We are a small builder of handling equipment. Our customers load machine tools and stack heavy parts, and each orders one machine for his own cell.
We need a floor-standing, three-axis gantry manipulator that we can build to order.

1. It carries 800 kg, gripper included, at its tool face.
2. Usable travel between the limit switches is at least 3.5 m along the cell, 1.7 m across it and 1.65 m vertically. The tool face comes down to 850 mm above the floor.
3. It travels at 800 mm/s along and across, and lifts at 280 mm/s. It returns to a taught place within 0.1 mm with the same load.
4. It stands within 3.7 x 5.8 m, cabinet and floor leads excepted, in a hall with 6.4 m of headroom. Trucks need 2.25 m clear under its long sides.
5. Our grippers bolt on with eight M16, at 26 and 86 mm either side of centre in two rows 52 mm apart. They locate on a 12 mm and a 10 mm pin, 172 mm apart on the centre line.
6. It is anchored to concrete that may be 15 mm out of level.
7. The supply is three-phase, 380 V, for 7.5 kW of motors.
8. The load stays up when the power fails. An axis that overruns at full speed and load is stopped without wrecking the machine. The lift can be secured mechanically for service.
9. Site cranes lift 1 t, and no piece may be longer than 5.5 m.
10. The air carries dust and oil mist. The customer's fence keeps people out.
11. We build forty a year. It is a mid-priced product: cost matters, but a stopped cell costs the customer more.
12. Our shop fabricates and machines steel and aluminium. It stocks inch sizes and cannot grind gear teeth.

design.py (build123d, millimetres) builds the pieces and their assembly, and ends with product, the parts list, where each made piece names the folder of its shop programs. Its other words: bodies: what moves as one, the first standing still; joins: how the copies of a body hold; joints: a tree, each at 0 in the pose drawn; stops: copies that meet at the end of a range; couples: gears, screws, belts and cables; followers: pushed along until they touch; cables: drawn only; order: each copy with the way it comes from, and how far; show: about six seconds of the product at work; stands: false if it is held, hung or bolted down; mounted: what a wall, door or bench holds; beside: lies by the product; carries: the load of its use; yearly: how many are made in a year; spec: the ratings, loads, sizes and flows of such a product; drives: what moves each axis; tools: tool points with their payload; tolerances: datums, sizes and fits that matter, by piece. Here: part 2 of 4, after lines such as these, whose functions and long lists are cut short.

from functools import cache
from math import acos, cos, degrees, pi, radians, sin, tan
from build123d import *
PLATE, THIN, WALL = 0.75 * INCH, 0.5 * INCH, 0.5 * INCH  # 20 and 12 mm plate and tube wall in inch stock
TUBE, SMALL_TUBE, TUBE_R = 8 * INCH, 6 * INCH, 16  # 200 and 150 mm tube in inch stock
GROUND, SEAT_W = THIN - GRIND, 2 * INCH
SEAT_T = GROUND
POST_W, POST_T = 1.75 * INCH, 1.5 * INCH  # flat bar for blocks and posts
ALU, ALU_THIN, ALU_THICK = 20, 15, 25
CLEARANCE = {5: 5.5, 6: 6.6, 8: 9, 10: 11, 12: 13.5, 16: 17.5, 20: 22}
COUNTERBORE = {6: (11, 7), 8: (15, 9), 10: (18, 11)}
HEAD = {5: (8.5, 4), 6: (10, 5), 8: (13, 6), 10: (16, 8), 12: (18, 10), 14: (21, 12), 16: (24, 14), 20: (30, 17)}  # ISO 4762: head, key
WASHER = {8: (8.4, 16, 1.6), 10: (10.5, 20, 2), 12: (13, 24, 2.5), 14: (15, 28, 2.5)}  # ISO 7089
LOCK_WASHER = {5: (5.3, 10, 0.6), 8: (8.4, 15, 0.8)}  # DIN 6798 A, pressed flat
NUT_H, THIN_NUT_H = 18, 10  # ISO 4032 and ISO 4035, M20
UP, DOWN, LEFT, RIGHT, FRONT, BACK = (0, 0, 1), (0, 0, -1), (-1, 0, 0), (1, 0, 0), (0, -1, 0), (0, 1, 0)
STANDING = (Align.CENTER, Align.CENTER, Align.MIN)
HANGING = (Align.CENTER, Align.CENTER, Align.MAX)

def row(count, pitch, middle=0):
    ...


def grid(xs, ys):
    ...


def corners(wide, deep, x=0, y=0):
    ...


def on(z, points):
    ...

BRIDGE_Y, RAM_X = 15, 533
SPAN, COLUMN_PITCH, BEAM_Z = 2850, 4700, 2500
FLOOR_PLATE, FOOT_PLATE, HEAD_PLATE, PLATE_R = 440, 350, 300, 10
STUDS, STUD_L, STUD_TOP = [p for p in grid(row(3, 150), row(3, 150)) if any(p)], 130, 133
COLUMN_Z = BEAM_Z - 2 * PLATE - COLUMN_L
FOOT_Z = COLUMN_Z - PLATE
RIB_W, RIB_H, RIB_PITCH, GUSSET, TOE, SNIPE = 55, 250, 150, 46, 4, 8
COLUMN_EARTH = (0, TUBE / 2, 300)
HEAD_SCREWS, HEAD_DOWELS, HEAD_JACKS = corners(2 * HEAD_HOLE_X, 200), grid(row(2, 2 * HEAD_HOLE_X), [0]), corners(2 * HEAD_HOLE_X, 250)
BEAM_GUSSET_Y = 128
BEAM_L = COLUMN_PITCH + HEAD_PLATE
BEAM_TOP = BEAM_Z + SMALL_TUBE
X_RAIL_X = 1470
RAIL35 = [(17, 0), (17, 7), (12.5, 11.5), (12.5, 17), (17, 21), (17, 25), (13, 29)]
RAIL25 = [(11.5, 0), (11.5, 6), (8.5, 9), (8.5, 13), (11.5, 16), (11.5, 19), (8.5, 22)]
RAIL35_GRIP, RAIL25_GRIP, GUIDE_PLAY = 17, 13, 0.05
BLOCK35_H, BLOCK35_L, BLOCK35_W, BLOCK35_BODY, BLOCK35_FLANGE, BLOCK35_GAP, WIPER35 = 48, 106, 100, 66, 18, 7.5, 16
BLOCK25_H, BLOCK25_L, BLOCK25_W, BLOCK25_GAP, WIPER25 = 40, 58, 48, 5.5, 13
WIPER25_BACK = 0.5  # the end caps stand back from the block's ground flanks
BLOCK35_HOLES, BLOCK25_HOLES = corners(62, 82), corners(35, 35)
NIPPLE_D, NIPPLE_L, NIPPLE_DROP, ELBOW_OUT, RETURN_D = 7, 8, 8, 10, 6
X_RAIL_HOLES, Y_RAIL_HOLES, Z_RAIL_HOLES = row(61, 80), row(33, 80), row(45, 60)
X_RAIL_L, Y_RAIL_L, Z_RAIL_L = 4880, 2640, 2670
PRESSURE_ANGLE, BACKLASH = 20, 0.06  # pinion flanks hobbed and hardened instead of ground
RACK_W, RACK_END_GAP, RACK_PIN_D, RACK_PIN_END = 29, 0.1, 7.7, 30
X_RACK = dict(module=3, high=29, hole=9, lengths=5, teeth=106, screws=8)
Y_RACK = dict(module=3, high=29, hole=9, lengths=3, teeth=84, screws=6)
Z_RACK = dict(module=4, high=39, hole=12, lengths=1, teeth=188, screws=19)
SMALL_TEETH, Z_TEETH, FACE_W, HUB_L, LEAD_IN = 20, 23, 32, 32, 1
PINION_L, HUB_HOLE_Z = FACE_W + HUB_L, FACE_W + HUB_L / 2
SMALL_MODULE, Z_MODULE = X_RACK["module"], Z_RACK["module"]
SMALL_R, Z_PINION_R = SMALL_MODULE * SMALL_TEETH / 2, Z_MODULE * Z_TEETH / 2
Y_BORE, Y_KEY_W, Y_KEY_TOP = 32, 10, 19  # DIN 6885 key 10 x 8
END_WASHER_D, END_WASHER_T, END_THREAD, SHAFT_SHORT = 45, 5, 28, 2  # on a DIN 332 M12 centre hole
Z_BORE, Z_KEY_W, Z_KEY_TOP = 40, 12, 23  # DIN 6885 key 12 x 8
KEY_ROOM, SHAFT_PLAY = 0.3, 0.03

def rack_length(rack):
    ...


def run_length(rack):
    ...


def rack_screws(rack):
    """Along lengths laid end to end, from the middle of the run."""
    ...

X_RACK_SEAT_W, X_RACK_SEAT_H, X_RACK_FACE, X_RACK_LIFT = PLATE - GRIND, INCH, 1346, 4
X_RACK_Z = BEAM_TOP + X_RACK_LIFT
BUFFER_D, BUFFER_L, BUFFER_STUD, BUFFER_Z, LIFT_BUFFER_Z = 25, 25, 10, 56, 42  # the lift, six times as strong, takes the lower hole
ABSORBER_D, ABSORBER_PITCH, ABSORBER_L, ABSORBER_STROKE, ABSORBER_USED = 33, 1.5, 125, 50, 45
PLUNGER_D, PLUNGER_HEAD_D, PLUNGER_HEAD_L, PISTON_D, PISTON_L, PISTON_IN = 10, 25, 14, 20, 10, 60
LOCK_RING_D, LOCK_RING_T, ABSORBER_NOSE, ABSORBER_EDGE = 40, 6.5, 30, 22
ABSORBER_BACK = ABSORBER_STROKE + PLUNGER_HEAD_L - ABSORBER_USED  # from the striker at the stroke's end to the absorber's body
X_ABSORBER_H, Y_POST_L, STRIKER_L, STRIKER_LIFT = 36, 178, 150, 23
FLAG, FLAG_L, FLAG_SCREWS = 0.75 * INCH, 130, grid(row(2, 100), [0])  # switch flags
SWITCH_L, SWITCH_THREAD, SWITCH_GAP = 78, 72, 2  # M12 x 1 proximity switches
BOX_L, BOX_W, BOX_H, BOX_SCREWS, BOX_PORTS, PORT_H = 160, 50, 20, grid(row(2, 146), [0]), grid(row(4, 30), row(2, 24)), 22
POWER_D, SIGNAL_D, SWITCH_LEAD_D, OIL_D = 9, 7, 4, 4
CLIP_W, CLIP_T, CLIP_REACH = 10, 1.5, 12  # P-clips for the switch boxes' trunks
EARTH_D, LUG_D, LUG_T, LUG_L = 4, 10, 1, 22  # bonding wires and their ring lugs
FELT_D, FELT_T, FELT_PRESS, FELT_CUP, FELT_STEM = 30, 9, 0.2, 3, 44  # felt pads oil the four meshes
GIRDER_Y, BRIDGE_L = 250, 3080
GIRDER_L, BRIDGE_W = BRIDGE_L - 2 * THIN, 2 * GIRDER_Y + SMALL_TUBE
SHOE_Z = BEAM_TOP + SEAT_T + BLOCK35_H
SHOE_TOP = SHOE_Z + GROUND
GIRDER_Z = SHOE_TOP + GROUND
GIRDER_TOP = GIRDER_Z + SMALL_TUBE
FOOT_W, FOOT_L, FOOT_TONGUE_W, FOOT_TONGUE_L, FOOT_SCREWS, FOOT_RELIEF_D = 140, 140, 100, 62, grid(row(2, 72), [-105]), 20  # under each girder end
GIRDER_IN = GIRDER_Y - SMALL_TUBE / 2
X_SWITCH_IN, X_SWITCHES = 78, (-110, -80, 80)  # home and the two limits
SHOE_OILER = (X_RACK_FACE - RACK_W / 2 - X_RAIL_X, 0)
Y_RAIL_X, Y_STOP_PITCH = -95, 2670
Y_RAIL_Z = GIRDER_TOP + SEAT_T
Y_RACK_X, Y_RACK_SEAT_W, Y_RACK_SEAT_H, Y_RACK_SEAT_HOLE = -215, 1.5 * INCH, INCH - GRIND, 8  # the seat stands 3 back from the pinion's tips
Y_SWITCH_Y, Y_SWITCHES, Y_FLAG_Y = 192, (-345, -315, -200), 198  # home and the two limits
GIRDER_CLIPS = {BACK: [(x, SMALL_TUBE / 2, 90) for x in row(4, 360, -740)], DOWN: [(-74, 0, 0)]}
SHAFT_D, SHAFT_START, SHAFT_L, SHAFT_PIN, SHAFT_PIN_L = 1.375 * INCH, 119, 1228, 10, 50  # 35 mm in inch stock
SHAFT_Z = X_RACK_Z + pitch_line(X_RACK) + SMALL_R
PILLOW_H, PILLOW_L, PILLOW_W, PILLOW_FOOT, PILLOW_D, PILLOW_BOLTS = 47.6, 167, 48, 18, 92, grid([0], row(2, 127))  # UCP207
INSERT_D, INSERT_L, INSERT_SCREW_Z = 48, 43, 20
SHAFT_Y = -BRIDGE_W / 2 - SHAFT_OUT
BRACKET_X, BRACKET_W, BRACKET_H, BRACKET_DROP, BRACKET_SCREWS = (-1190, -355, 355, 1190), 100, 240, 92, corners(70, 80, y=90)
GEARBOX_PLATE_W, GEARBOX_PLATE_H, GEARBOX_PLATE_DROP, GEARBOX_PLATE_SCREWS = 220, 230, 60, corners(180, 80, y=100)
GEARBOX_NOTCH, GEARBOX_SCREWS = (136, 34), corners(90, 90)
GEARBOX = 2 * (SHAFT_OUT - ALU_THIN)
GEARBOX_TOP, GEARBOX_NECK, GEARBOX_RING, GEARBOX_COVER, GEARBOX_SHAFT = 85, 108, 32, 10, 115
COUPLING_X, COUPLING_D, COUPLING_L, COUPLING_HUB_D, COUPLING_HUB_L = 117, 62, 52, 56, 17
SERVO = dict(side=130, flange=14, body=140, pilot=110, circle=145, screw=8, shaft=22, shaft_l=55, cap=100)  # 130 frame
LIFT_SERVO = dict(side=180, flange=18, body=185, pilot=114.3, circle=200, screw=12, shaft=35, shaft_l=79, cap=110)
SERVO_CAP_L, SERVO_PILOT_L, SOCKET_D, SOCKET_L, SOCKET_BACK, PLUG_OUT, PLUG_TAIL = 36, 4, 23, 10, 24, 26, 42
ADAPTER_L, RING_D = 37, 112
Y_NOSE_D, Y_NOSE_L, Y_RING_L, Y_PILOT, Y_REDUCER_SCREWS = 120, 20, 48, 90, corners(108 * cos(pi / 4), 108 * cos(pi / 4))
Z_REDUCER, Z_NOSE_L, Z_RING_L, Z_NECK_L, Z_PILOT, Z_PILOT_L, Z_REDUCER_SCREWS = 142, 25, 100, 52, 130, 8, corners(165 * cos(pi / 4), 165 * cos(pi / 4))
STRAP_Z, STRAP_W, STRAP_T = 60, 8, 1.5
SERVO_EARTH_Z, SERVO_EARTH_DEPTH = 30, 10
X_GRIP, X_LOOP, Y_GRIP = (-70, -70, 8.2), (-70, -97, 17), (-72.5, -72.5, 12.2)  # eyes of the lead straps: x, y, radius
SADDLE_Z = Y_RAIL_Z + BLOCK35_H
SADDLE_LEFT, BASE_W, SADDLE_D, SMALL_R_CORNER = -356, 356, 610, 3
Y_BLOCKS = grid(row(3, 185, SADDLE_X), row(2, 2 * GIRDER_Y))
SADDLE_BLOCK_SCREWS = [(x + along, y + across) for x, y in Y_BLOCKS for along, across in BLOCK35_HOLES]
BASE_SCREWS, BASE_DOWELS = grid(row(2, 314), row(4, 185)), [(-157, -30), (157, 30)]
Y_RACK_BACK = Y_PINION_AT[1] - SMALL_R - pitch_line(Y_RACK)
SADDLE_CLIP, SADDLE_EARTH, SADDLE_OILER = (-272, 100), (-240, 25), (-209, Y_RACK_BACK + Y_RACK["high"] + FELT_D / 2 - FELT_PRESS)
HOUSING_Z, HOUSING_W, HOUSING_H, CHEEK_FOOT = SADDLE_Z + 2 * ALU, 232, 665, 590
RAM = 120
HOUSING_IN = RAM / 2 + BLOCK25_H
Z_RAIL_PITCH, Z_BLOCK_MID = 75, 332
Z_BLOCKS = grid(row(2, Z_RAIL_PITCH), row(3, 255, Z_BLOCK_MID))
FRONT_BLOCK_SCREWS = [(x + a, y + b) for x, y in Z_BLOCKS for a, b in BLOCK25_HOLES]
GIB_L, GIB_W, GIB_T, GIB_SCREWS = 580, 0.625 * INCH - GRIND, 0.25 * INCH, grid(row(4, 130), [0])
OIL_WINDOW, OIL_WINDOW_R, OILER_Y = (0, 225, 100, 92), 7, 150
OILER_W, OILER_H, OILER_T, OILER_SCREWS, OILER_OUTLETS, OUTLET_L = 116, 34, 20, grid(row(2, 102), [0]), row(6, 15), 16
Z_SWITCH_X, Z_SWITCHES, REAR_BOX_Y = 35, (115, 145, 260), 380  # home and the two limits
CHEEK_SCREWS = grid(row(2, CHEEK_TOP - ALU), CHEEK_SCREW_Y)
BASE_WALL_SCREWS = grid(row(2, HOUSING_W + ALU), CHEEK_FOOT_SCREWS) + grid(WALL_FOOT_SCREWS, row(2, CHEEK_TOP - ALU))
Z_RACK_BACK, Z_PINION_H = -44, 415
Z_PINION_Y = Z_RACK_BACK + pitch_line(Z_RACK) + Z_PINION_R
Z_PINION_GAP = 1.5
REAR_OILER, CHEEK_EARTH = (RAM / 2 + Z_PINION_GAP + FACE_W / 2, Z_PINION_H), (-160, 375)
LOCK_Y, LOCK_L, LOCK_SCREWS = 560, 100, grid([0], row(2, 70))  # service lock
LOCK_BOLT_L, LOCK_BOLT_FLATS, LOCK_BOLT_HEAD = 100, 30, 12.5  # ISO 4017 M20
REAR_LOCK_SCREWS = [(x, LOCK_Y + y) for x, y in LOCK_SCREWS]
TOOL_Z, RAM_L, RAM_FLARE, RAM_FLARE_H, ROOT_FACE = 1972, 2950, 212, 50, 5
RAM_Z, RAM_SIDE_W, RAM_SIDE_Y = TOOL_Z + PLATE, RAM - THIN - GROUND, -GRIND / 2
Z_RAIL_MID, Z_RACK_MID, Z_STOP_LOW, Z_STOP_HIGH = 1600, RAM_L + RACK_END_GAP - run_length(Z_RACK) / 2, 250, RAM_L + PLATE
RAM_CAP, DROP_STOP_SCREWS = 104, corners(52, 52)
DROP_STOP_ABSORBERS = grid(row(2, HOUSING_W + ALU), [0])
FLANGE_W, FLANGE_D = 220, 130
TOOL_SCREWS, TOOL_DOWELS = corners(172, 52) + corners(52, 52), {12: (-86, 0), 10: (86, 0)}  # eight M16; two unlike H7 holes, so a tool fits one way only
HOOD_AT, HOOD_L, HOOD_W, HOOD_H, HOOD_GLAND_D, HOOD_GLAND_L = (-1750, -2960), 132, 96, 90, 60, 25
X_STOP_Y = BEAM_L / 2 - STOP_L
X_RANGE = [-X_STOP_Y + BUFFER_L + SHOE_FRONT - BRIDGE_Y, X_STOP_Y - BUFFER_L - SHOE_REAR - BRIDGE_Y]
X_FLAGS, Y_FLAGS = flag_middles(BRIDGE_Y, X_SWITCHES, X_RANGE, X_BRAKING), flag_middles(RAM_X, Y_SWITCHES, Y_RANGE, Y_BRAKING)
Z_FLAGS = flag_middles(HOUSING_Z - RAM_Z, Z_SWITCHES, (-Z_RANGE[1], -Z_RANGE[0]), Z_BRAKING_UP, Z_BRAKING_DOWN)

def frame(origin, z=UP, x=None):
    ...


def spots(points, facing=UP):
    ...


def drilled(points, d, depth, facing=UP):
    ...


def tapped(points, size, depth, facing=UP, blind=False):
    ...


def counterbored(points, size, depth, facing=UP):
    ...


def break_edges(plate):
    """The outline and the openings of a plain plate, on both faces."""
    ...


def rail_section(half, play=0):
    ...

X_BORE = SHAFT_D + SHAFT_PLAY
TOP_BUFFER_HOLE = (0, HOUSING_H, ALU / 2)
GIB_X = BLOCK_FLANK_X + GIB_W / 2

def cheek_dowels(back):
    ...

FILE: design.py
@cache
def make_ram_cap():
    """Takes the drop stop's screws; the rack's end bears under its ear."""
    with BuildPart() as cap:
        with BuildSketch() as outline:
            Rectangle(RAM_CAP, RAM_CAP)
            with Locations((0, Z_RACK_BACK)):
                Rectangle(RAM / 2 + RACK_W, Z_RACK["high"], align=(Align.MAX, Align.MIN))
            fillet(outline.vertices(), SMALL_R_CORNER)
        extrude(amount=PLATE)
        tapped(on(PLATE, DROP_STOP_SCREWS), 16, PLATE)
    return cap.part


@cache
def make_tool_flange():
    with BuildPart() as plate:
        with BuildSketch():
            RectangleRounded(FLANGE_W, FLANGE_D, PLATE_R / 2)
        extrude(amount=PLATE)
        break_edges(plate)
        tapped(on(PLATE, TOOL_SCREWS), 16, PLATE)
        for d, centre in TOOL_DOWELS.items():
            drilled(on(PLATE, [centre]), d, PLATE)
    return plate.part


# ======== Bought: fasteners
@cache
def make_screw(size, length):
    head, key = HEAD[size]
    with BuildPart() as screw:
        Cylinder(head / 2, size, align=STANDING)
        Cylinder(size / 2, length, align=HANGING)
        with BuildSketch(Plane.XY.offset(size)):
            RegularPolygon(key / 2, 6, major_radius=False)
        extrude(amount=-0.55 * size, mode=Mode.SUBTRACT)
    return screw.part


@cache
def make_lock_bolt():
    """Threaded up to its head, so that its nut locks it both wound back and wound in."""
    with BuildPart() as bolt:
        with BuildSketch():
            RegularPolygon(LOCK_BOLT_FLATS / 2, 6, major_radius=False)
        extrude(amount=LOCK_BOLT_HEAD)
        Cylinder(10, LOCK_BOLT_L, align=HANGING)
    return bolt.part


@cache
def make_set_screw(size, length):
    with BuildPart() as screw:
        Cylinder(size / 2, length, align=HANGING)
        with BuildSketch():
            RegularPolygon(size / 4, 6, major_radius=False)
        extrude(amount=-0.4 * size, mode=Mode.SUBTRACT)
    return screw.part


@cache
def make_nut(size, high):
    flats = 1.5 * size
    with BuildPart() as nut:
        with BuildSketch():
            RegularPolygon(flats / 2, 6, major_radius=False)
            Circle(size / 2, mode=Mode.SUBTRACT)
        extrude(amount=high)
    return nut.part


@cache
def make_washer(size):
    bore, outside, thick = WASHER[size]
    with BuildPart() as washer:
        Cylinder(outside / 2, thick, align=STANDING)
        Hole(bore / 2)
    return washer.part


@cache
def make_lock_washer(size):
    bore, outside, thick = LOCK_WASHER[size]
    with BuildPart() as washer:
        Cylinder(outside / 2, thick, align=STANDING)
        with PolarLocations(outside / 2, 12):
            Box(outside / 5, thick, thick, align=STANDING, mode=Mode.SUBTRACT)
        Hole(bore / 2)
    return washer.part


@cache
def make_end_washer():
    with BuildPart() as washer:
        Cylinder(END_WASHER_D / 2, END_WASHER_T, align=STANDING)
        Hole(WASHER[12][0] / 2)
    return washer.part


@cache
def make_stud():
    with BuildPart() as stud:
        Cylinder(10, STUD_L, align=HANGING)
        chamfer(stud.edges().filter_by(GeomType.CIRCLE), LEAD_IN)
    return stud.part


@cache
def make_dowel(d, length):
    with BuildPart() as dowel:
        Cylinder(d / 2, length, align=STANDING)
        chamfer(dowel.edges().filter_by(GeomType.CIRCLE), d / 10)
    return dowel.part


@cache
def make_spring_pin():
    """ISO 8752, closed to its hole's size."""
    with BuildPart() as pin:
        Cylinder(SHAFT_PIN / 2, SHAFT_PIN_L, align=STANDING)
        chamfer(pin.edges().filter_by(GeomType.CIRCLE), 0.5)
        Hole(SHAFT_PIN / 2 - 2)
        Box(1, SHAFT_PIN, SHAFT_PIN_L, align=(Align.CENTER, Align.MIN, Align.MIN), mode=Mode.SUBTRACT)
    return pin.part


# ======== Bought: guides and racks, along x on their mounting face
def rail(half, length, holes, size, grip):
    high = half[-1][1]
    with BuildPart() as part:
        extrude(rail_section(half), amount=length / 2, both=True)
        chamfer([e for end in part.faces().filter_by(Axis.X) for e in end.edges()], LEAD_IN)
        drilled(on(high, grid(holes, [0])), size + 1, high)
        drilled(on(high, grid(holes, [0])), HEAD[size][0] + 1, high - grip)
    return part.part


@cache
def make_x_rail():
    return rail(RAIL35, X_RAIL_L, X_RAIL_HOLES, 8, RAIL35_GRIP)


@cache
def make_y_rail():
    return rail(RAIL35, Y_RAIL_L, Y_RAIL_HOLES, 8, RAIL35_GRIP)


@cache
def make_z_rail():
    return rail(RAIL25, Z_RAIL_L, Z_RAIL_HOLES, 6, RAIL25_GRIP)


def ball_returns(block_l, wide, high):
    return [(block_l / 2, y, 0.4 * high) for y in row(2, wide - 2 * RETURN_D)]


@cache
def make_block35():
    with BuildPart() as block:
        with Locations((0, 0, BLOCK35_H)):
            Box(BLOCK35_L, BLOCK35_BODY, BLOCK35_H - BLOCK35_GAP, align=HANGING)
            Box(BLOCK35_L, BLOCK35_W, BLOCK35_FLANGE, align=HANGING)
        extrude(rail_section(RAIL35, GUIDE_PLAY), amount=BLOCK35_L, both=True, mode=Mode.SUBTRACT)
        tapped(on(BLOCK35_H, BLOCK35_HOLES), 10, BLOCK35_FLANGE)
        drilled(ball_returns(BLOCK35_L, BLOCK35_BODY, BLOCK35_H), RETURN_D, BLOCK35_L, RIGHT)
    return block.part


BLOCK25_THREAD = 8


@cache
def make_block25():
    with BuildPart() as block:
        with Locations((0, 0, BLOCK25_H)):
            Box(BLOCK25_L, BLOCK25_W, BLOCK25_H - BLOCK25_GAP, align=HANGING)
        extrude(rail_section(RAIL25, GUIDE_PLAY), amount=BLOCK25_L, both=True, mode=Mode.SUBTRACT)
        tapped(on(BLOCK25_H, BLOCK25_HOLES), 6, BLOCK25_THREAD)
        drilled(ball_returns(BLOCK25_L, BLOCK25_W, BLOCK25_H), RETURN_D, BLOCK25_L, RIGHT)
    return block.part


def wipers(half, block_l, long, wide, high, gap, back=0, elbow=False):
    """A block's two end caps with wipers and grease nipples, and the ball returns between them. An elbow nipple points to -y, and the other end is plugged."""
    with BuildPart() as caps:
        with Locations(*[(x, 0, high - 1) for x in row(2, block_l + long)]):
            Box(long, wide - 2 * back, high - 1 - gap, align=HANGING)
        if elbow:
            with Locations((block_l / 2 + long, 0, high - NIPPLE_DROP)):
                Box(ELBOW_OUT + NIPPLE_D / 2, NIPPLE_D, NIPPLE_D, align=(Align.MIN, Align.CENTER, Align.CENTER))
            with spots([(block_l / 2 + long + ELBOW_OUT, -NIPPLE_D / 2, high - NIPPLE_DROP)], FRONT):
                Cylinder(NIPPLE_D / 2 - 0.25, NIPPLE_L, align=STANDING)
        else:
            for way in (LEFT, RIGHT):
                with spots([(way[0] * (block_l / 2 + long), 0, high - NIPPLE_DROP)], way):
                    Cylinder(NIPPLE_D / 2, NIPPLE_L, align=STANDING)
        with spots(ball_returns(block_l, wide, high), RIGHT):
            Cylinder(RETURN_D / 2, block_l, align=HANGING)
        extrude(rail_section(half, 2 * GUIDE_PLAY), amount=block_l, both=True, mode=Mode.SUBTRACT)
    return caps.part


@cache
def make_wiper35():
    return wipers(RAIL35, BLOCK35_L, WIPER35, BLOCK35_BODY, BLOCK35_H, BLOCK35_GAP, elbow=True)


@cache
def make_wiper25():
    return wipers(RAIL25, BLOCK25_L, WIPER25, BLOCK25_W, BLOCK25_H, BLOCK25_GAP, WIPER25_BACK)


def rack_set(rack):
    """Lengths butted end to end about x = 0, each starting in the middle of a gap; teeth up, mounting face at y = 0."""
    module, high, long = rack["module"], rack["high"], rack_length(rack)
    slope, tooth, middles = tan(radians(PRESSURE_ANGLE)), pi * module, row(rack["lengths"], long)
    root, tip, root_z, half = tooth / 4 + 1.25 * module * slope, tooth / 4 - module * slope, high - 2.25 * module, long / 2 - RACK_END_GAP
    with BuildPart() as part:
        with BuildSketch(Plane.XZ):
            for middle in middles:
                edge = [(x + dx, z) for x in row(rack["teeth"], tooth, middle) for dx, z in ((-root, root_z), (-tip, high), (tip, high), (root, root_z))]
                Polygon((middle - half, root_z), (middle - half, 0), (middle + half, 0), (middle + half, root_z), *reversed(edge), align=None)
        extrude(amount=-RACK_W)
        counterbored([(x, RACK_W, rack["hole"]) for x in rack_screws(rack)], 8, RACK_W, BACK)
        drilled([(x, RACK_W, rack["hole"]) for middle in middles for x in row(2, long - 2 * RACK_PIN_END, middle)], RACK_PIN_D, RACK_W, BACK)
    return part.part


@cache
def make_x_rack():
    return rack_set(X_RACK)


@cache
def make_y_rack():
    return rack_set(Y_RACK)


@cache
def make_z_rack():
    return rack_set(Z_RACK)


@cache
def make_buffer():
    with BuildPart() as buffer:
        Cone(BUFFER_D / 2, BUFFER_D / 2 - 3, BUFFER_L, align=STANDING)
        fillet(buffer.edges().sort_by(Axis.Z)[-1], 3)
        Cylinder(3, BUFFER_STUD, align=HANGING)
    return buffer.part


@cache
def make_absorber():
    """Threaded body; the plunger leaves its face z = 0."""
    with BuildPart() as body:
        Cylinder(ABSORBER_D / 2, ABSORBER_L, align=HANGING)
        chamfer(body.edges().filter_by(GeomType.CIRCLE), LEAD_IN)
        with Locations((0, 0, -ABSORBER_L)):
            Cylinder(PLUNGER_HEAD_D / 2, LOCK_RING_T, align=HANGING)  # end cap
        drilled([(0, 0, 0)], PLUNGER_D + 2 * GUIDE_PLAY, PISTON_IN)
        drilled([(0, 0, -PISTON_IN)], PISTON_D + 2 * GUIDE_PLAY, PISTON_L + ABSORBER_STROKE)
    return body.part


@cache
def make_plunger():
    with BuildPart() as plunger:
        with Locations((0, 0, ABSORBER_STROKE)):
            Cylinder(PLUNGER_HEAD_D / 2, PLUNGER_HEAD_L, align=STANDING)
            Cylinder(PLUNGER_D / 2, ABSORBER_STROKE + PISTON_IN, align=HANGING)
        chamfer(plunger.edges().sort_by(Axis.Z)[-1], LEAD_IN)
        with Locations((0, 0, -PISTON_IN)):
            Cylinder(PISTON_D / 2, PISTON_L, align=HANGING)
    return plunger.part


@cache
def make_lock_ring():
    with BuildPart() as nut:
        Cylinder(LOCK_RING_D / 2, LOCK_RING_T, align=HANGING)
        with PolarLocations(LOCK_RING_D / 2, 4):
            Box(3, 5, LOCK_RING_T, align=HANGING, mode=Mode.SUBTRACT)  # notches for the hook spanner
        Hole(ABSORBER_D / 2)
    return nut.part


# ======== Bought: servos, shaft down from the flange face z = 0
def servo_screws(servo):
    side = servo["circle"] * cos(pi / 4)
    return corners(side, side)


def servo_sockets(servo):
    """Power, then encoder."""
    return [(0, -servo["side"] / 2, servo["body"] - SOCKET_BACK), (0, -servo["cap"] / 2, servo["body"] + SERVO_CAP_L / 2)]


def servo_earth(servo):
    return 0, servo["side"] / 2, SERVO_EARTH_Z


def servo_case(servo):
    side, relief = servo["side"], servo["side"] - servo["circle"] * cos(pi / 4) + 2 * servo["screw"]
    with BuildPart() as case:
        with BuildSketch():
            RectangleRounded(side, side, side / 13)
        extrude(amount=servo["flange"])
        with BuildSketch():
            Rectangle(side, side)
            with Locations(*corners(side, side)):
                RectangleRounded(relief, relief, servo["screw"], mode=Mode.SUBTRACT)
        extrude(amount=servo["body"])
        chamfer(case.faces().sort_by(Axis.Z)[-1].edges(), 4)
        Cylinder(servo["cap"] / 2, servo["body"] + SERVO_CAP_L, align=STANDING)  # encoder cap
        fillet(case.faces().sort_by(Axis.Z)[-1].edges(), 5)
        Cylinder(servo["pilot"] / 2 - SHAFT_PLAY, SERVO_PILOT_L, align=HANGING)
        with spots(servo_sockets(servo), FRONT):
            Cylinder(SOCKET_D / 2 + 2, 8, align=HANGING)
            Cylinder(SOCKET_D / 2, SOCKET_L, align=STANDING)  # M23 x 1 socket
        drilled(on(servo["flange"], servo_screws(servo)), CLEARANCE[servo["screw"]], servo["flange"])
        tapped([servo_earth(servo)], 5, SERVO_EARTH_DEPTH, BACK)
        with Locations((0, 0, servo["flange"])):
            Cylinder(side / 4 + 0.5, servo["body"] - 2 * servo["flange"], align=STANDING, mode=Mode.SUBTRACT)  # stator bore
        drilled([(0, 0, servo["body"] + SERVO_CAP_L / 2)], servo["shaft"] + 2 * GUIDE_PLAY, 2 * servo["body"])
    return case.part


def servo_rotor(servo):
    with BuildPart() as rotor:
        with Locations((0, 0, -servo["shaft_l"])):
            Cylinder(servo["shaft"] / 2, servo["shaft_l"] + servo["body"] + SERVO_CAP_L / 4, align=STANDING)
        chamfer(rotor.edges().sort_by(Axis.Z)[0], LEAD_IN)
        with Locations((0, 0, servo["flange"] + 0.1)):
            Cylinder(servo["side"] / 4, servo["body"] - 2 * servo["flange"] - 0.2, align=STANDING)
    return rotor.part


@cache
def make_servo():
    return servo_case(SERVO)


@cache
def make_servo_rotor():
    return servo_rotor(SERVO)


@cache
def make_lift_servo():
    return servo_case(LIFT_SERVO)


@cache
def make_lift_rotor():
    return servo_rotor(LIFT_SERVO)


@cache
def make_plug():
    """Angled M23 plug; the lead leaves toward -x."""
    with BuildPart() as plug:
        Cylinder(SOCKET_D / 2 + 2.5, PLUG_OUT + 11, align=STANDING)
        fillet(plug.edges().sort_by(Axis.Z)[-1], 6)
        with spots([(0, 0, PLUG_OUT)], LEFT):
            Cone(10, 7, PLUG_TAIL, align=STANDING)
        Cylinder(SOCKET_D / 2, SOCKET_L + 1, align=STANDING, mode=Mode.SUBTRACT)
    return plug.part


# ======== Bought: reducers, input side up
REDUCER_THREAD, SUN_D = 18, 20


def adapter(servo, neck_d, neck_l):
    """Motor adapter, its motor face at z = 0."""
    with BuildPart() as part:
        with BuildSketch():
            RectangleRounded(servo["side"], servo["side"], servo["side"] / 13)
        extrude(amount=-ADAPTER_L)
        Cylinder(neck_d / 2, ADAPTER_L + neck_l, align=HANGING)
        drilled([(0, 0, 0)], servo["pilot"], SERVO_PILOT_L + 1)
        drilled([(0, 0, 0)], 2 * servo["shaft"] + 2 * GUIDE_PLAY, ADAPTER_L + neck_l)
        drilled([(0.75 * servo["shaft"], -servo["side"] / 2, -ADAPTER_L / 2)], 10, servo["side"] / 2, FRONT)  # key hole for the clamp hub
        tapped(on(0, servo_screws(servo)), servo["screw"], servo["screw"] * 2.5)
    return part.part


@cache
def make_adapter():
    return adapter(SERVO, RING_D, 0)


@cache
def make_lift_adapter():
    return adapter(LIFT_SERVO, Z_REDUCER - 4, Z_NECK_L)


def input_hub(servo, reach):
    """Clamp hub and sun pinion, from the motor face down."""
    with BuildPart() as hub:
        with Locations((0, 0, -SERVO_PILOT_L - 4)):
            Cylinder(servo["shaft"], servo["shaft_l"] - SERVO_PILOT_L, align=HANGING)
            Cylinder(SUN_D / 2, reach - SERVO_PILOT_L - 4, align=HANGING)
        drilled([(0, 0, 0)], servo["shaft"], servo["shaft_l"] + 1)
        Box(servo["shaft"], 2, servo["shaft_l"], align=(Align.MIN, Align.CENTER, Align.MAX), mode=Mode.SUBTRACT)
        with Locations((0.75 * servo["shaft"], 0, -ADAPTER_L / 2)):
            Cylinder(3, 4, rotation=(90, 0, 0))  # clamp screw across the slit
    return hub.part


def ring(d, long):
    """Ring gear of a planetary stage."""
    with BuildPart() as part:  # without teeth and planets
        Cylinder(d / 2, long, align=STANDING)
        chamfer(part.edges().filter_by(GeomType.CIRCLE), LEAD_IN)
        Hole(0.4 * d)
    return part.part


def output_shaft(d, nose_l, carrier_l, shoulder, bore, key_w, key_top, end_thread=False):
    """Planet carrier and keyed shaft; the reducer's face is z = 0 and the pinion stops on the shoulder."""
    with BuildPart() as shaft:
        with Locations((0, 0, nose_l + 0.1)):
            Cylinder(0.4 * d - 1, carrier_l, align=STANDING)
        with Locations((0, 0, -shoulder)):
            Cylinder(bore / 2 + 5, shoulder + nose_l + 1, align=STANDING)
            Cylinder((bore - SHAFT_PLAY) / 2, PINION_L - SHAFT_SHORT, align=HANGING)
        chamfer(shaft.edges().sort_by(Axis.Z)[0], LEAD_IN)
        with Locations((0, 0, -shoulder - 4)):
            Box(key_top, key_w - SHAFT_PLAY, PINION_L - 10, align=(Align.MIN, Align.CENTER, Align.MAX))
        drilled([(0, 0, nose_l + carrier_l + 1)], SUN_D + 1, carrier_l - 4)
        if end_thread:
            tapped([(0, 0, SHAFT_SHORT - PINION_L - shoulder)], 12, END_THREAD, DOWN)
    return shaft.part


Y_FACE_Z = SADDLE_Z + ALU + ALU_THIN
Y_RACK_Z = GIRDER_TOP + Y_RACK_SEAT_H
Y_PINION_Z = Y_RACK_Z - (FACE_W - RACK_W) / 2
Y_SHAFT_END = Y_PINION_Z + SHAFT_SHORT - Y_FACE_Z
Z_FACE_X, Z_PINION_X = -HOUSING_W / 2 - 2 * ALU, -RAM / 2 - Z_PINION_GAP
Y_MOTOR_FACE, Z_MOTOR_FACE = Y_NOSE_L + Y_RING_L + ADAPTER_L, Z_NOSE_L + Z_RING_L + Z_NECK_L + ADAPTER_L
X_MOTOR_FACE = GEARBOX_NECK + GEARBOX_RING + ADAPTER_L


@cache
def make_y_reducer_nose():
    with BuildPart() as nose:
        Cylinder(Y_NOSE_D / 2, Y_NOSE_L, align=STANDING)
        Cylinder(Y_PILOT / 2 - SHAFT_PLAY, SERVO_PILOT_L, align=HANGING)
        Hole(Y_BORE / 2 + 5 + GUIDE_PLAY)
        tapped(on(0, Y_REDUCER_SCREWS), 8, REDUCER_THREAD, DOWN)
    return nose.part


@cache
def make_y_reducer_ring():
    return ring(RING_D, Y_RING_L)


@cache
def make_y_reducer_input():
    return input_hub(SERVO, Y_MOTOR_FACE - Y_NOSE_L - 8)


@cache
def make_y_reducer_output():
    return output_shaft(RING_D, Y_NOSE_L, 24, Y_FACE_Z - Y_PINION_Z - PINION_L, Y_BORE, Y_KEY_W, Y_KEY_TOP, end_thread=True)


@cache
def make_z_reducer_nose():
    with BuildPart() as nose:
        with BuildSketch():
            RectangleRounded(Z_REDUCER, Z_REDUCER, PLATE_R)
        extrude(amount=Z_NOSE_L)
        Cylinder(Z_PILOT / 2 - SHAFT_PLAY, Z_PILOT_L, align=HANGING)
        Hole(Z_BORE / 2 + 5 + GUIDE_PLAY)
        tapped(on(0, Z_REDUCER_SCREWS), 10, Z_NOSE_L, DOWN)
    return nose.part


@cache
def make_z_reducer_ring():
    return ring(Z_REDUCER, Z_RING_L)


@cache
def make_z_reducer_input():
    return input_hub(LIFT_SERVO, Z_MOTOR_FACE - Z_NOSE_L - 50)


@cache
def make_z_reducer_output():
    return output_shaft(Z_REDUCER, Z_NOSE_L, Z_RING_L - 4, Z_PINION_X - PINION_L - Z_FACE_X, Z_BORE, Z_KEY_W, Z_KEY_TOP)


BEVEL_D, BEVEL_L = 84, 70


@cache
def make_x_gearbox():
    """Bevel housing about its through shaft; its foot faces +y."""
    with BuildPart() as box:
        with Locations((0, 0, GEARBOX_TOP)):
            Box(GEARBOX, GEARBOX, GEARBOX_TOP + GEARBOX / 2, align=HANGING)
        chamfer(box.faces().sort_by(Axis.Z)[-1].edges(), 10)
        fillet(box.faces().sort_by(Axis.Z)[0].edges().filter_by(Axis.X), 4)
        with Locations((0, 0, GEARBOX / 2)):
            Cylinder(RING_D / 2, GEARBOX_NECK - GEARBOX / 2, align=STANDING)
        Cylinder(RING_D / 2 - 4, GEARBOX + 2 * GEARBOX_COVER, rotation=(0, 90, 0))  # bearing covers
        Cylinder(BEVEL_D / 2 + 1, BEVEL_L + 0.2, rotation=(0, 90, 0), mode=Mode.SUBTRACT)
        Cylinder(SHAFT_D / 2 + GUIDE_PLAY, 2 * GEARBOX, rotation=(0, 90, 0), mode=Mode.SUBTRACT)
        drilled([(0, 0, GEARBOX_NECK)], SUN_D + 2 * GUIDE_PLAY, GEARBOX_NECK)
        tapped([(x, GEARBOX / 2, z) for x, z in GEARBOX_SCREWS], 8, REDUCER_THREAD, BACK)
    return box.part


@cache
def make_x_gearbox_ring():
    return ring(RING_D, GEARBOX_RING)


@cache
def make_x_gearbox_input():
    return input_hub(SERVO, X_MOTOR_FACE - BEVEL_D / 2 - 0.2)


@cache
def make_x_gearbox_output():
    with BuildPart() as shaft:
        Cylinder(SHAFT_D / 2, 2 * GEARBOX_SHAFT)
        chamfer(shaft.edges().filter_by(GeomType.CIRCLE), LEAD_IN)
        Cylinder(BEVEL_D / 2, BEVEL_L)  # bevel wheel without teeth
    return shaft.part


# ======== Bought: shaft line, lubrication and electrics
@cache
def make_coupling():
    with BuildPart() as body:
        Cylinder(COUPLING_D / 2, COUPLING_L)
        chamfer(body.edges().filter_by(GeomType.CIRCLE), LEAD_IN)
        with Locations(*[(0, 0, z) for z in row(2, COUPLING_L / 4)]):
            Torus(COUPLING_D / 2, 1, mode=Mode.SUBTRACT)  # seams at the disc pack
        Hole(X_BORE / 2)
    return body.part


@cache
def make_coupling_hub():
    with BuildPart() as hub:
        Cylinder(COUPLING_HUB_D / 2, COUPLING_HUB_L, align=STANDING)
        chamfer(hub.edges().sort_by(Axis.Z)[-1], LEAD_IN)
        with spots([(COUPLING_HUB_D / 2 - 5, 6, COUPLING_HUB_L / 2)], BACK):
            Cylinder(5, 14, align=STANDING)  # clamp screw
        Hole(SHAFT_D / 2)
        Box(COUPLING_HUB_D, 2, COUPLING_HUB_L, align=(Align.MIN, Align.CENTER, Align.MIN), mode=Mode.SUBTRACT)
    return hub.part


@cache
def make_pillow_block():
    """Foot on z = 0, bore along x."""
    with BuildPart() as block:
        with BuildSketch():
            RectangleRounded(PILLOW_W, PILLOW_L, 6)
            with Locations(*PILLOW_BOLTS):
                SlotOverall(20, 17, rotation=90, mode=Mode.SUBTRACT)
        extrude(amount=PILLOW_FOOT)
        with BuildSketch(Plane.YZ):
            with Locations((0, PILLOW_H)):
                Circle(PILLOW_D / 2)
            Trapezoid(PILLOW_D + 4, PILLOW_H, 87, align=(Align.CENTER, Align.MIN))
        extrude(amount=14, both=True)
        with Locations(Location((0, 0, PILLOW_H), (30, 0, 0))):
            Cylinder(NIPPLE_D / 2, PILLOW_D / 2 + NIPPLE_L, align=STANDING)
        with Locations((0, 0, PILLOW_H)):
            Cylinder(INSERT_D / 2 + GUIDE_PLAY, PILLOW_W, rotation=(0, 90, 0), mode=Mode.SUBTRACT)
            Cylinder(INSERT_D / 2 + 6 + GUIDE_PLAY, 12.2, rotation=(0, 90, 0), mode=Mode.SUBTRACT)  # ball race
    return block.part


@cache
def make_pillow_insert():
    with BuildPart() as insert:
        with Locations((0, 0, 4)):
            Cylinder(INSERT_D / 2, INSERT_L)
        Cylinder(INSERT_D / 2 + 6, 12)  # balls and cage
        Hole(X_BORE / 2)
        tapped([(INSERT_D / 2, 0, INSERT_SCREW_Z)], 8, INSERT_D / 2, RIGHT)
    return insert.part


@cache
def make_oiler():
    """Six-way distributor, back on z = 0, outlets toward +y."""
    with BuildPart() as block:
        Box(OILER_W, OILER_H, OILER_T, align=STANDING)
        for way, long in ((BACK, OUTLET_L), (FRONT, OUTLET_L / 2)):
            with spots([(x, way[1] * OILER_H / 2, OILER_T / 2) for x in OILER_OUTLETS], way):
                Cylinder(5.5, long, align=STANDING)
        with Locations(*on(OILER_T, grid(OILER_OUTLETS, [0]))):
            Cylinder(5.5, OILER_H, rotation=(90, 0, 0))
        with spots([(OILER_W / 2, -OILER_H / 4, OILER_T / 2)], RIGHT):
            Cylinder(NIPPLE_D / 2, NIPPLE_L, align=STANDING)  # inlet nipple
        drilled(on(OILER_T, OILER_SCREWS), CLEARANCE[6], OILER_T)
    return block.part


@cache
def make_felt():
    """Its face is z = 0."""
    with BuildPart() as pad:
        Cylinder(FELT_D / 2, FELT_T, align=STANDING)
    return pad.part

@cache
def make_felt_holder():
    with BuildPart() as holder:
        with Locations((0, 0, FELT_T)):
            Cylinder(FELT_D / 2 - 1, FELT_CUP, align=STANDING)
            Cylinder(6, FELT_CUP + FELT_STEM, align=STANDING)  # M12 x 1
            Cylinder(NIPPLE_D / 2, FELT_CUP + FELT_STEM + NIPPLE_L, align=STANDING)
        Hole(1)
    return holder.part


@cache
def make_lug():
    """Ring lug; its wire leaves toward +x."""
    with BuildPart() as lug:
        Cylinder(LUG_D / 2, LUG_T, align=STANDING)
        Box(LUG_L, EARTH_D, LUG_T, align=(Align.MIN, Align.CENTER, Align.MIN))
        with spots([(LUG_L, 0, LUG_T + EARTH_D / 2)], LEFT):
            Cylinder(EARTH_D / 2 + LUG_T / 2, LUG_L / 2, align=STANDING)
        Hole(CLEARANCE[5] / 2)
    return lug.part


@cache
def make_switch():
    with BuildPart() as switch:
        Cylinder(6, SWITCH_THREAD, align=STANDING)
        Cylinder(4.5, SWITCH_L, align=STANDING)
    return switch.part


@cache
def make_switch_box():
    with BuildPart() as box:
        with BuildSketch():
            RectangleRounded(BOX_L, BOX_W, 6)
        extrude(amount=BOX_H)
        with Locations(*on(BOX_H, BOX_PORTS)):
            Cylinder(7, PORT_H, align=STANDING)  # M12 sockets with their plugs
        drilled(on(BOX_H, BOX_SCREWS), CLEARANCE[5], BOX_H)
    return box.part


def lead_strap(*eyes):
    """Round a servo, with eyes for leads."""
    side = SERVO["side"]
    with BuildPart() as strap:
        with BuildSketch():
            for more, mode in ((STRAP_T, Mode.ADD), (0, Mode.SUBTRACT)):
                RectangleRounded(side + 2 * more, side + 2 * more, 8 + more, mode=mode)
                for x, y, radius in eyes:
                    with Locations((x, y)):
                        Circle(radius + more, mode=mode)
        extrude(amount=STRAP_W)
    return strap.part


@cache
def make_x_lead_strap():
    return lead_strap(X_GRIP, X_LOOP)


@cache
def make_y_lead_strap():
    return lead_strap(Y_GRIP)


CLIP_EYE = (0, CLIP_REACH, CLIP_T + SIGNAL_D / 2)


@cache
def make_clip():
    """Its screw stands at the origin and the lead runs along x."""
    with BuildPart() as clip:
        with BuildSketch(Plane.YZ):
            with Locations((-CLIP_W / 2, 0)):
                Rectangle(CLIP_W / 2 + CLIP_REACH, 2 * CLIP_T, align=(Align.MIN, Align.MIN))
            with Locations(CLIP_EYE[1:]):
                Circle(SIGNAL_D / 2 + CLIP_T)
                Circle(SIGNAL_D / 2, mode=Mode.SUBTRACT)
        extrude(amount=CLIP_W / 2, both=True)
        drilled([(0, 0, 2 * CLIP_T)], CLEARANCE[5], 2 * CLIP_T)
    return clip.part


@cache
def make_hood():
    with BuildPart() as hood:
        Box(HOOD_L, HOOD_W, HOOD_H, align=STANDING)
        fillet(hood.edges().filter_by(Axis.X), 8)
        with spots([(HOOD_L / 2, 0, HOOD_H / 2)], RIGHT):
            Cylinder(HOOD_GLAND_D / 2, HOOD_GLAND_L, align=STANDING)  # M50 gland
    return hood.part


# ======== Where the copies stand
def each(places, inner):
    return [a * b for a in places for b in inner]


def at(points, facing=UP):
    return [frame(p, facing) for p in points]


def meshed(centre, axis, toward, along, gap, module, teeth):
    """A pinion, turned so that its teeth fall into those of a rack that has a gap's middle at that point."""
    turn = (Vector(gap) - Vector(centre)).dot(Vector(along)) % (pi * module) / (module * teeth / 2)
    return frame(centre, axis, Vector(toward) * cos(turn) + Vector(along) * sin(turn))


def first_gap(place, rack):
    return (place * Pos(-run_length(rack) / 2, 0, 0)).position


def washed(places, size):
    return each(places, [Pos(0, 0, WASHER[size][2])])


AT = {}
PORTALS = [Rot(0, 0, 180), Location()]  # left, right
COLUMNS = each(PORTALS, [Pos(SPAN / 2, -COLUMN_PITCH / 2, 0), Pos(SPAN / 2, COLUMN_PITCH / 2, 0) * Rot(0, 0, 180)])
ENDS = [Location(), Rot(0, 0, 180)]
BRIDGE, CARRIAGE = Pos(0, BRIDGE_Y, 0), Pos(RAM_X, BRIDGE_Y, 0)

# Frame
AT["Floor plate"] = COLUMNS
AT["Levelling stud"] = each(COLUMNS, at(on(STUD_TOP, STUDS)))
AT["Stud weld nut"] = each(COLUMNS, at(on(PLATE, STUDS)))
AT["Levelling nut"] = each(COLUMNS, at(on(FOOT_Z - NUT_H, STUDS)))
AT["Foot nut"] = each(COLUMNS, at(on(COLUMN_Z, STUDS)))
AT["Foot plate"] = each(COLUMNS, [Pos(0, 0, FOOT_Z)])
AT["Column tube"] = each(COLUMNS, [Pos(0, 0, COLUMN_Z)])
AT["Earth washer"] = each(AT["Column tube"][1:3], at([COLUMN_EARTH], BACK))
AT["Earth screw"] = each(AT["Earth washer"], [Pos(0, 0, LOCK_WASHER[8][2])])
AT["Foot rib"] = each(COLUMNS, each(ENDS, [frame((x - THIN / 2, TUBE / 2, COLUMN_Z), RIGHT, BACK) for x in row(2, RIB_PITCH)]))
AT["Head plate"] = each(COLUMNS, [Pos(0, 0, BEAM_Z - 2 * PLATE)])
AT["Head gusset"] = each(COLUMNS, each(ENDS, [frame((x + THIN / 2, TUBE / 2, BEAM_Z - 2 * PLATE), LEFT, BACK) for x in row(2, RIB_PITCH)]))
AT["Beam plate"] = each(COLUMNS, [Pos(0, 0, BEAM_Z - PLATE)])
AT["Beam gusset"] = each(COLUMNS, each(ENDS, [frame((TUBE / 2, y + THIN / 2, BEAM_Z), FRONT, RIGHT) for y in row(2, 2 * BEAM_GUSSET_Y)]))
AT["Beam screw"] = each(COLUMNS, at(on(BEAM_Z, HEAD_SCREWS)))
AT["Beam dowel"] = each(COLUMNS, at(on(BEAM_Z - 35, HEAD_DOWELS)))
AT["Beam tube"] = each(PORTALS, [Pos(SPAN / 2, 0, BEAM_Z + SMALL_TUBE / 2)])
AT["Beam cap"] = each(AT["Beam tube"], each(ENDS, [frame((0, THIN - BEAM_L / 2, 0), FRONT, RIGHT)]))
AT["X rail seat"] = each(PORTALS, [frame((X_RAIL_X, 0, BEAM_TOP), UP, BACK)])
AT["X rail"] = each(AT["X rail seat"], [Pos(0, 0, SEAT_T)])
AT["X rail screw"] = each(AT["X rail"], at(on(RAIL35_GRIP, grid(X_RAIL_HOLES, [0]))))
AT["X rack seat"] = each(PORTALS, [frame((X_RACK_FACE + X_RACK_SEAT_W / 2, 0, BEAM_TOP), UP, BACK)])
X_STOPS = each(PORTALS, [Pos(X_RAIL_X, 0, BEAM_TOP + SEAT_T) * end * Pos(0, X_STOP_Y, 0) for end in reversed(ENDS)])
X_LANE, POST_BACK = X_RAIL_X - X_SWITCH_IN, ABSORBER_BACK + ABSORBER_NOSE + POST_T / 2  # flags and absorbers stand between rail and rack
AT["X flag"] = [frame((-X_LANE, y, BEAM_TOP), UP, BACK) for y in X_FLAGS]
AT["X absorber post"] = [Pos(x, BRIDGE_Y + stroke, BEAM_TOP + X_ABSORBER_H) * end * Pos(0, GIRDER_IN + POST_BACK, 0)
                         for x in row(2, 2 * X_LANE) for stroke, end in zip(X_RANGE, reversed(ENDS))]
AT["Cabinet plug"] = [Pos(*HOOD_AT, 0)]

# Bridge
AT["Front girder"], AT["Rear girder"] = ([BRIDGE * Pos(0, y, GIRDER_Z)] for y in row(2, 2 * GIRDER_Y))
AT["Bridge wall"] = [BRIDGE * side * frame((GIRDER_L / 2, 0, GIRDER_Z + SMALL_TUBE / 2), RIGHT, BACK) for side in PORTALS]
AT["Bridge foot"] = [BRIDGE * Pos(x, 0, SHOE_TOP) * end * Pos(0, GIRDER_Y, 0) for end in reversed(ENDS) for x in row(2, 2 * X_RAIL_X)]
AT["Bridge foot washer"] = each(AT["Bridge foot"], at(on(GROUND, FOOT_SCREWS)))
AT["Bridge foot screw"] = washed(AT["Bridge foot washer"], 12)
AT["X striker"] = [BRIDGE * Pos(x, y, BEAM_TOP + STRIKER_LIFT) for y in row(2, 2 * GIRDER_IN - POST_T) for x in row(2, 2 * X_LANE)]
AT["Bridge shoe"] = [BRIDGE * frame((-X_RAIL_X, 0, SHOE_TOP), DOWN, LEFT), BRIDGE * Pos(X_RAIL_X, 0, SHOE_Z)]
AT["X block"] = [BRIDGE * frame((x, y, BEAM_TOP + SEAT_T), UP, BACK if x > 0 else FRONT) for x, y in corners(2 * X_RAIL_X, 2 * GIRDER_Y)]  # nipples outward
AT["X block wiper"] = AT["X block"]
AT["X block screw"] = each(AT["X block"], at(on(BLOCK35_H + GROUND, BLOCK35_HOLES)))
X_OILERS = grid(row(2, 2 * X_RACK_FACE - RACK_W), [SHOE_OILER[1]])
AT["X felt"], AT["X felt nut"] = (each([BRIDGE], at(on(z, X_OILERS))) for z in (X_RACK_Z + X_RACK["high"] - FELT_PRESS, SHOE_TOP))
AT["Y rail seat"] = [BRIDGE * Pos(Y_RAIL_X, y, GIRDER_TOP) for y in row(2, 2 * GIRDER_Y)]
AT["Y rail"] = each(AT["Y rail seat"], [Pos(0, 0, SEAT_T)])
AT["Y rail screw"] = each(AT["Y rail"], at(on(RAIL35_GRIP, grid(Y_RAIL_HOLES, [0]))))
AT["Y rack seat"] = [BRIDGE * Pos(Y_RACK_X, Y_RACK_BACK + Y_RACK["hole"] - Y_RACK_SEAT_HOLE, GIRDER_TOP)]
Y_STOPS = each(AT["Y rail"], each(ENDS, [frame((-Y_STOP_PITCH / 2, 0, 0), UP, BACK)]))
AT["Y flag"] = [BRIDGE * Pos(x, Y_FLAG_Y, GIRDER_TOP) for x in Y_FLAGS]
AT["Y absorber post"] = [BRIDGE * Pos(Y_RAIL_X, GIRDER_IN - POST_W / 2, SADDLE_Z + ALU / 2) * Rot(0, 0, turn) * Pos(0, Y_STOP_PITCH / 2 - BUFFER_L + POST_BACK, 0)
                         for turn in (90, -90)]
AT["X switch"], AT["X switch nut"] = (each([BRIDGE], at(on(z, grid([-X_LANE], X_SWITCHES)))) for z in (BEAM_TOP + FLAG + SWITCH_GAP, SHOE_TOP))
AT["Bridge switch box"] = [BRIDGE * frame((-X_RAIL_X, 0, SHOE_TOP), UP, BACK)]
AT["Bridge clip"] = each(AT["Front girder"], [frame(p, way, along) for way, along in ((BACK, RIGHT), (DOWN, BACK)) for p in GIRDER_CLIPS[way]])

# X drive
AT["Bearing bracket"] = [BRIDGE * frame((x, -BRIDGE_W / 2, SHAFT_Z), FRONT, RIGHT) for x in BRACKET_X]
AT["Bracket screw"] = each(AT["Bearing bracket"], at(on(ALU_THICK - COUNTERBORE[10][1], BRACKET_SCREWS)))
AT["Pillow block"] = each(AT["Bearing bracket"], [Pos(0, 0, ALU_THICK)])
AT["Pillow washer"] = each(AT["Pillow block"], at(on(PILLOW_FOOT, PILLOW_BOLTS)))
AT["Pillow screw"] = washed(AT["Pillow washer"], 14)
AT["Pillow insert"] = [BRIDGE * frame((x, SHAFT_Y, SHAFT_Z), RIGHT, FRONT) for x in BRACKET_X]
AT["Pillow set screw"] = each(AT["Pillow insert"], at([(SHAFT_D / 2 + 8, 0, INSERT_SCREW_Z)], RIGHT))
AT["Gearbox plate"] = [BRIDGE * frame((0, -BRIDGE_W / 2, SHAFT_Z), FRONT, RIGHT)]
AT["Gearbox plate washer"] = each(AT["Gearbox plate"], at(on(ALU_THIN, GEARBOX_PLATE_SCREWS)))
AT["Gearbox plate screw"] = washed(AT["Gearbox plate washer"], 12)
AT["X gearbox screw"] = each(AT["Gearbox plate"], at(on(COUNTERBORE[8][1], GEARBOX_SCREWS), DOWN))
X_DRIVE = BRIDGE * Pos(0, SHAFT_Y, SHAFT_Z)
AT["X gearbox"], AT["X gearbox ring"], AT["X gearbox output"] = [X_DRIVE], [X_DRIVE * Pos(0, 0, GEARBOX_NECK)], [X_DRIVE * frame((0, 0, 0), RIGHT, UP)]
AT["X servo"] = AT["X rotor"] = AT["X gearbox adapter"] = AT["X gearbox input"] = [X_DRIVE * Pos(0, 0, X_MOTOR_FACE)]
AT["Coupling"] = [X_DRIVE * frame((x, 0, 0), RIGHT, FRONT) for x in row(2, 2 * COUPLING_X)]
AT["Coupling hub"] = each(AT["Coupling"], [Rot(turn, 0, 0) * Pos(0, 0, COUPLING_L / 2) for turn in (180, 0)])
AT["X pinion"] = AT["Half shaft"] = [meshed((-way[0] * (SHAFT_START + SHAFT_L), BRIDGE_Y + SHAFT_Y, SHAFT_Z), way, DOWN, FRONT, (0, 0, 0), SMALL_MODULE, SMALL_TEETH)
                                     for way in (RIGHT, LEFT)]
AT["Pinion pin"] = each(AT["X pinion"], at([(-SHAFT_PIN_L / 2, 0, HUB_HOLE_Z)], RIGHT))

# Carriage
AT["Saddle"], AT["Housing base"] = ([CARRIAGE * Pos(0, 0, z)] for z in (SADDLE_Z, SADDLE_Z + ALU))
AT["Y block"] = [CARRIAGE * frame((x, y, Y_RAIL_Z), UP, LEFT if y > 0 else RIGHT) for x, y in Y_BLOCKS]  # nipples outward
AT["Y block wiper"] = AT["Y block"]
AT["Y block screw"] = each(AT["Saddle"], at(on(ALU - COUNTERBORE[10][1], SADDLE_BLOCK_SCREWS)))
AT["Y felt"], AT["Y felt nut"] = ([CARRIAGE * Pos(*SADDLE_OILER, z)] for z in (Y_RACK_Z + (RACK_W - FELT_T) / 2, SADDLE_Z + ALU))
AT["Base screw"] = each(AT["Housing base"], at(on(ALU, BASE_SCREWS)))
AT["Base dowel"] = each(AT["Saddle"], at(on(0, BASE_DOWELS)))
AT["Housing foot screw"] = each(AT["Housing base"], at(on(COUNTERBORE[10][1], BASE_WALL_SCREWS), DOWN))
AT["Front plate"], AT["Rear plate"] = ([CARRIAGE * end * frame((0, -HOUSING_IN, HOUSING_Z), FRONT, RIGHT)] for end in ENDS)
AT["Left cheek"], AT["Right cheek"] = ([CARRIAGE * side * frame((HOUSING_W / 2, 0, HOUSING_Z), RIGHT, BACK)] for side in PORTALS)
AT["Cheek screw"] = each(AT["Left cheek"] + AT["Right cheek"], at(on(ALU - COUNTERBORE[8][1], CHEEK_SCREWS)))
AT["Cheek dowel"] = each(AT["Left cheek"], at(on(-ALU, cheek_dowels(-1)))) + each(AT["Right cheek"], at(on(-ALU, cheek_dowels(1))))
AT["Lock block"], AT["Lock nut"], AT["Lock bolt"] = (each(AT["Rear plate"], [Pos(0, LOCK_Y, z)]) for z in (0, ALU, LOCK_BOLT_L - POST_T))  # the bolt is wound back
AT["Lock block screw"] = each(AT["Rear plate"], at(on(ALU, REAR_LOCK_SCREWS)))
AT["Z felt"], AT["Z felt nut"] = (each(AT["Rear plate"], [Pos(*REAR_OILER, z)]) for z in (Z_PINION_Y + Z_PINION_R + Z_MODULE - FELT_PRESS - HOUSING_IN, ALU))
AT["Z block"] = each(AT["Front plate"], [frame((x, y, -BLOCK25_H), UP, BACK) for x, y in Z_BLOCKS])
AT["Z block wiper"] = AT["Z block"]
AT["Z block screw"] = each(AT["Front plate"], at(on(ALU - COUNTERBORE[6][1], FRONT_BLOCK_SCREWS)))
AT["Block gib"] = each(AT["Front plate"], [frame((GIB_X, Z_BLOCK_MID, 0), DOWN, BACK)])
AT["Gib screw"] = each(AT["Block gib"], at(on(GIB_T, GIB_SCREWS)))
AT["Oil distributor"] = each(AT["Front plate"], [Pos(0, OILER_Y, ALU)])
AT["Distributor screw"] = each(AT["Oil distributor"], at(on(OILER_T, OILER_SCREWS)))
AT["Top buffer"] = each(AT["Front plate"], at([TOP_BUFFER_HOLE], BACK))
AT["Y switch"] = [CARRIAGE * Pos(x, Y_SWITCH_Y, GIRDER_TOP + FLAG + SWITCH_GAP) for x in Y_SWITCHES]
AT["Y switch nut"] = each(AT["Saddle"], at(on(ALU, grid(Y_SWITCHES, [Y_SWITCH_Y]))))
AT["Z switch"], AT["Z switch nut"] = (each(AT["Rear plate"], at(on(z, grid([-Z_SWITCH_X], Z_SWITCHES)))) for z in (FLAG + SWITCH_GAP - BLOCK25_H, ALU))
AT["Carriage switch box"] = each(AT["Rear plate"], [frame((0, REAR_BOX_Y, ALU), UP, BACK)])
AT["Carriage clip"] = each(AT["Saddle"], [frame((*SADDLE_CLIP, ALU), UP, FRONT)])
for link in ("Bridge", "Carriage"):
    AT[f"{link} clip screw"] = each(AT[f"{link} clip"], [Pos(0, 0, 2 * CLIP_T)])
    AT[f"{link} box screw"] = each(AT[f"{link} switch box"], at(on(BOX_H, BOX_SCREWS)))

# Ram
RAM_FOOT = CARRIAGE * Pos(0, 0, RAM_Z)
AT["Tool flange"] = [CARRIAGE * Pos(0, 0, TOOL_Z)]
AT["Ram front"], AT["Ram back"] = [RAM_FOOT * frame((0, GROUND - RAM / 2, 0), FRONT, RIGHT)], [RAM_FOOT * frame((0, RAM / 2 - THIN, 0), BACK, LEFT)]
AT["Ram rack side"] = [RAM_FOOT * frame((GROUND - RAM / 2, RAM_SIDE_Y, 0), LEFT, FRONT)]
AT["Ram side"] = [RAM_FOOT * frame((RAM / 2 - THIN, RAM_SIDE_Y, 0), RIGHT, BACK)]
AT["Z rail"] = each(AT["Ram front"], [frame((x, Z_RAIL_MID, GROUND), UP, BACK) for x in row(2, Z_RAIL_PITCH)])
AT["Z rail screw"] = each(AT["Z rail"], at(on(RAIL25_GRIP, grid(Z_RAIL_HOLES, [0]))))
AT["Z flag"] = each(AT["Ram back"], [frame((-Z_SWITCH_X, y, THIN), UP, BACK) for y in Z_FLAGS])
Z_STOPS = each(AT["Ram front"], [frame((0, Z_STOP_LOW, GROUND), UP, LEFT)])
AT["Ram cap"], AT["Drop stop"] = ([RAM_FOOT * Pos(0, 0, z)] for z in (RAM_L, Z_STOP_HIGH))
AT["Drop stop screw"] = each(AT["Drop stop"], at(on(PLATE, DROP_STOP_SCREWS)))

# Racks, stops, absorbers and flags of the three axes
AT["X rack"] = each(PORTALS, [frame((X_RACK_FACE, 0, X_RACK_Z), UP, BACK)])
AT["Y rack"] = [BRIDGE * frame((Y_RACK_X, Y_RACK_BACK, Y_RACK_Z), BACK, LEFT)]
AT["Z rack"] = [RAM_FOOT * frame((-RAM / 2, Z_RACK_BACK, Z_RACK_MID), BACK, DOWN)]
for axis in "XY":
    AT[f"{axis} absorber"], AT[f"{axis} lock ring"] = (each(AT[f"{axis} absorber post"], at([(0, y, 0)], FRONT)) for y in (-POST_T / 2 - ABSORBER_NOSE, POST_T / 2))
AT["Z absorber"], AT["Z lock ring"] = (each(AT["Drop stop"], at(on(z, DROP_STOP_ABSORBERS), DOWN)) for z in (ABSORBER_BACK - BUFFER_L, PLATE))
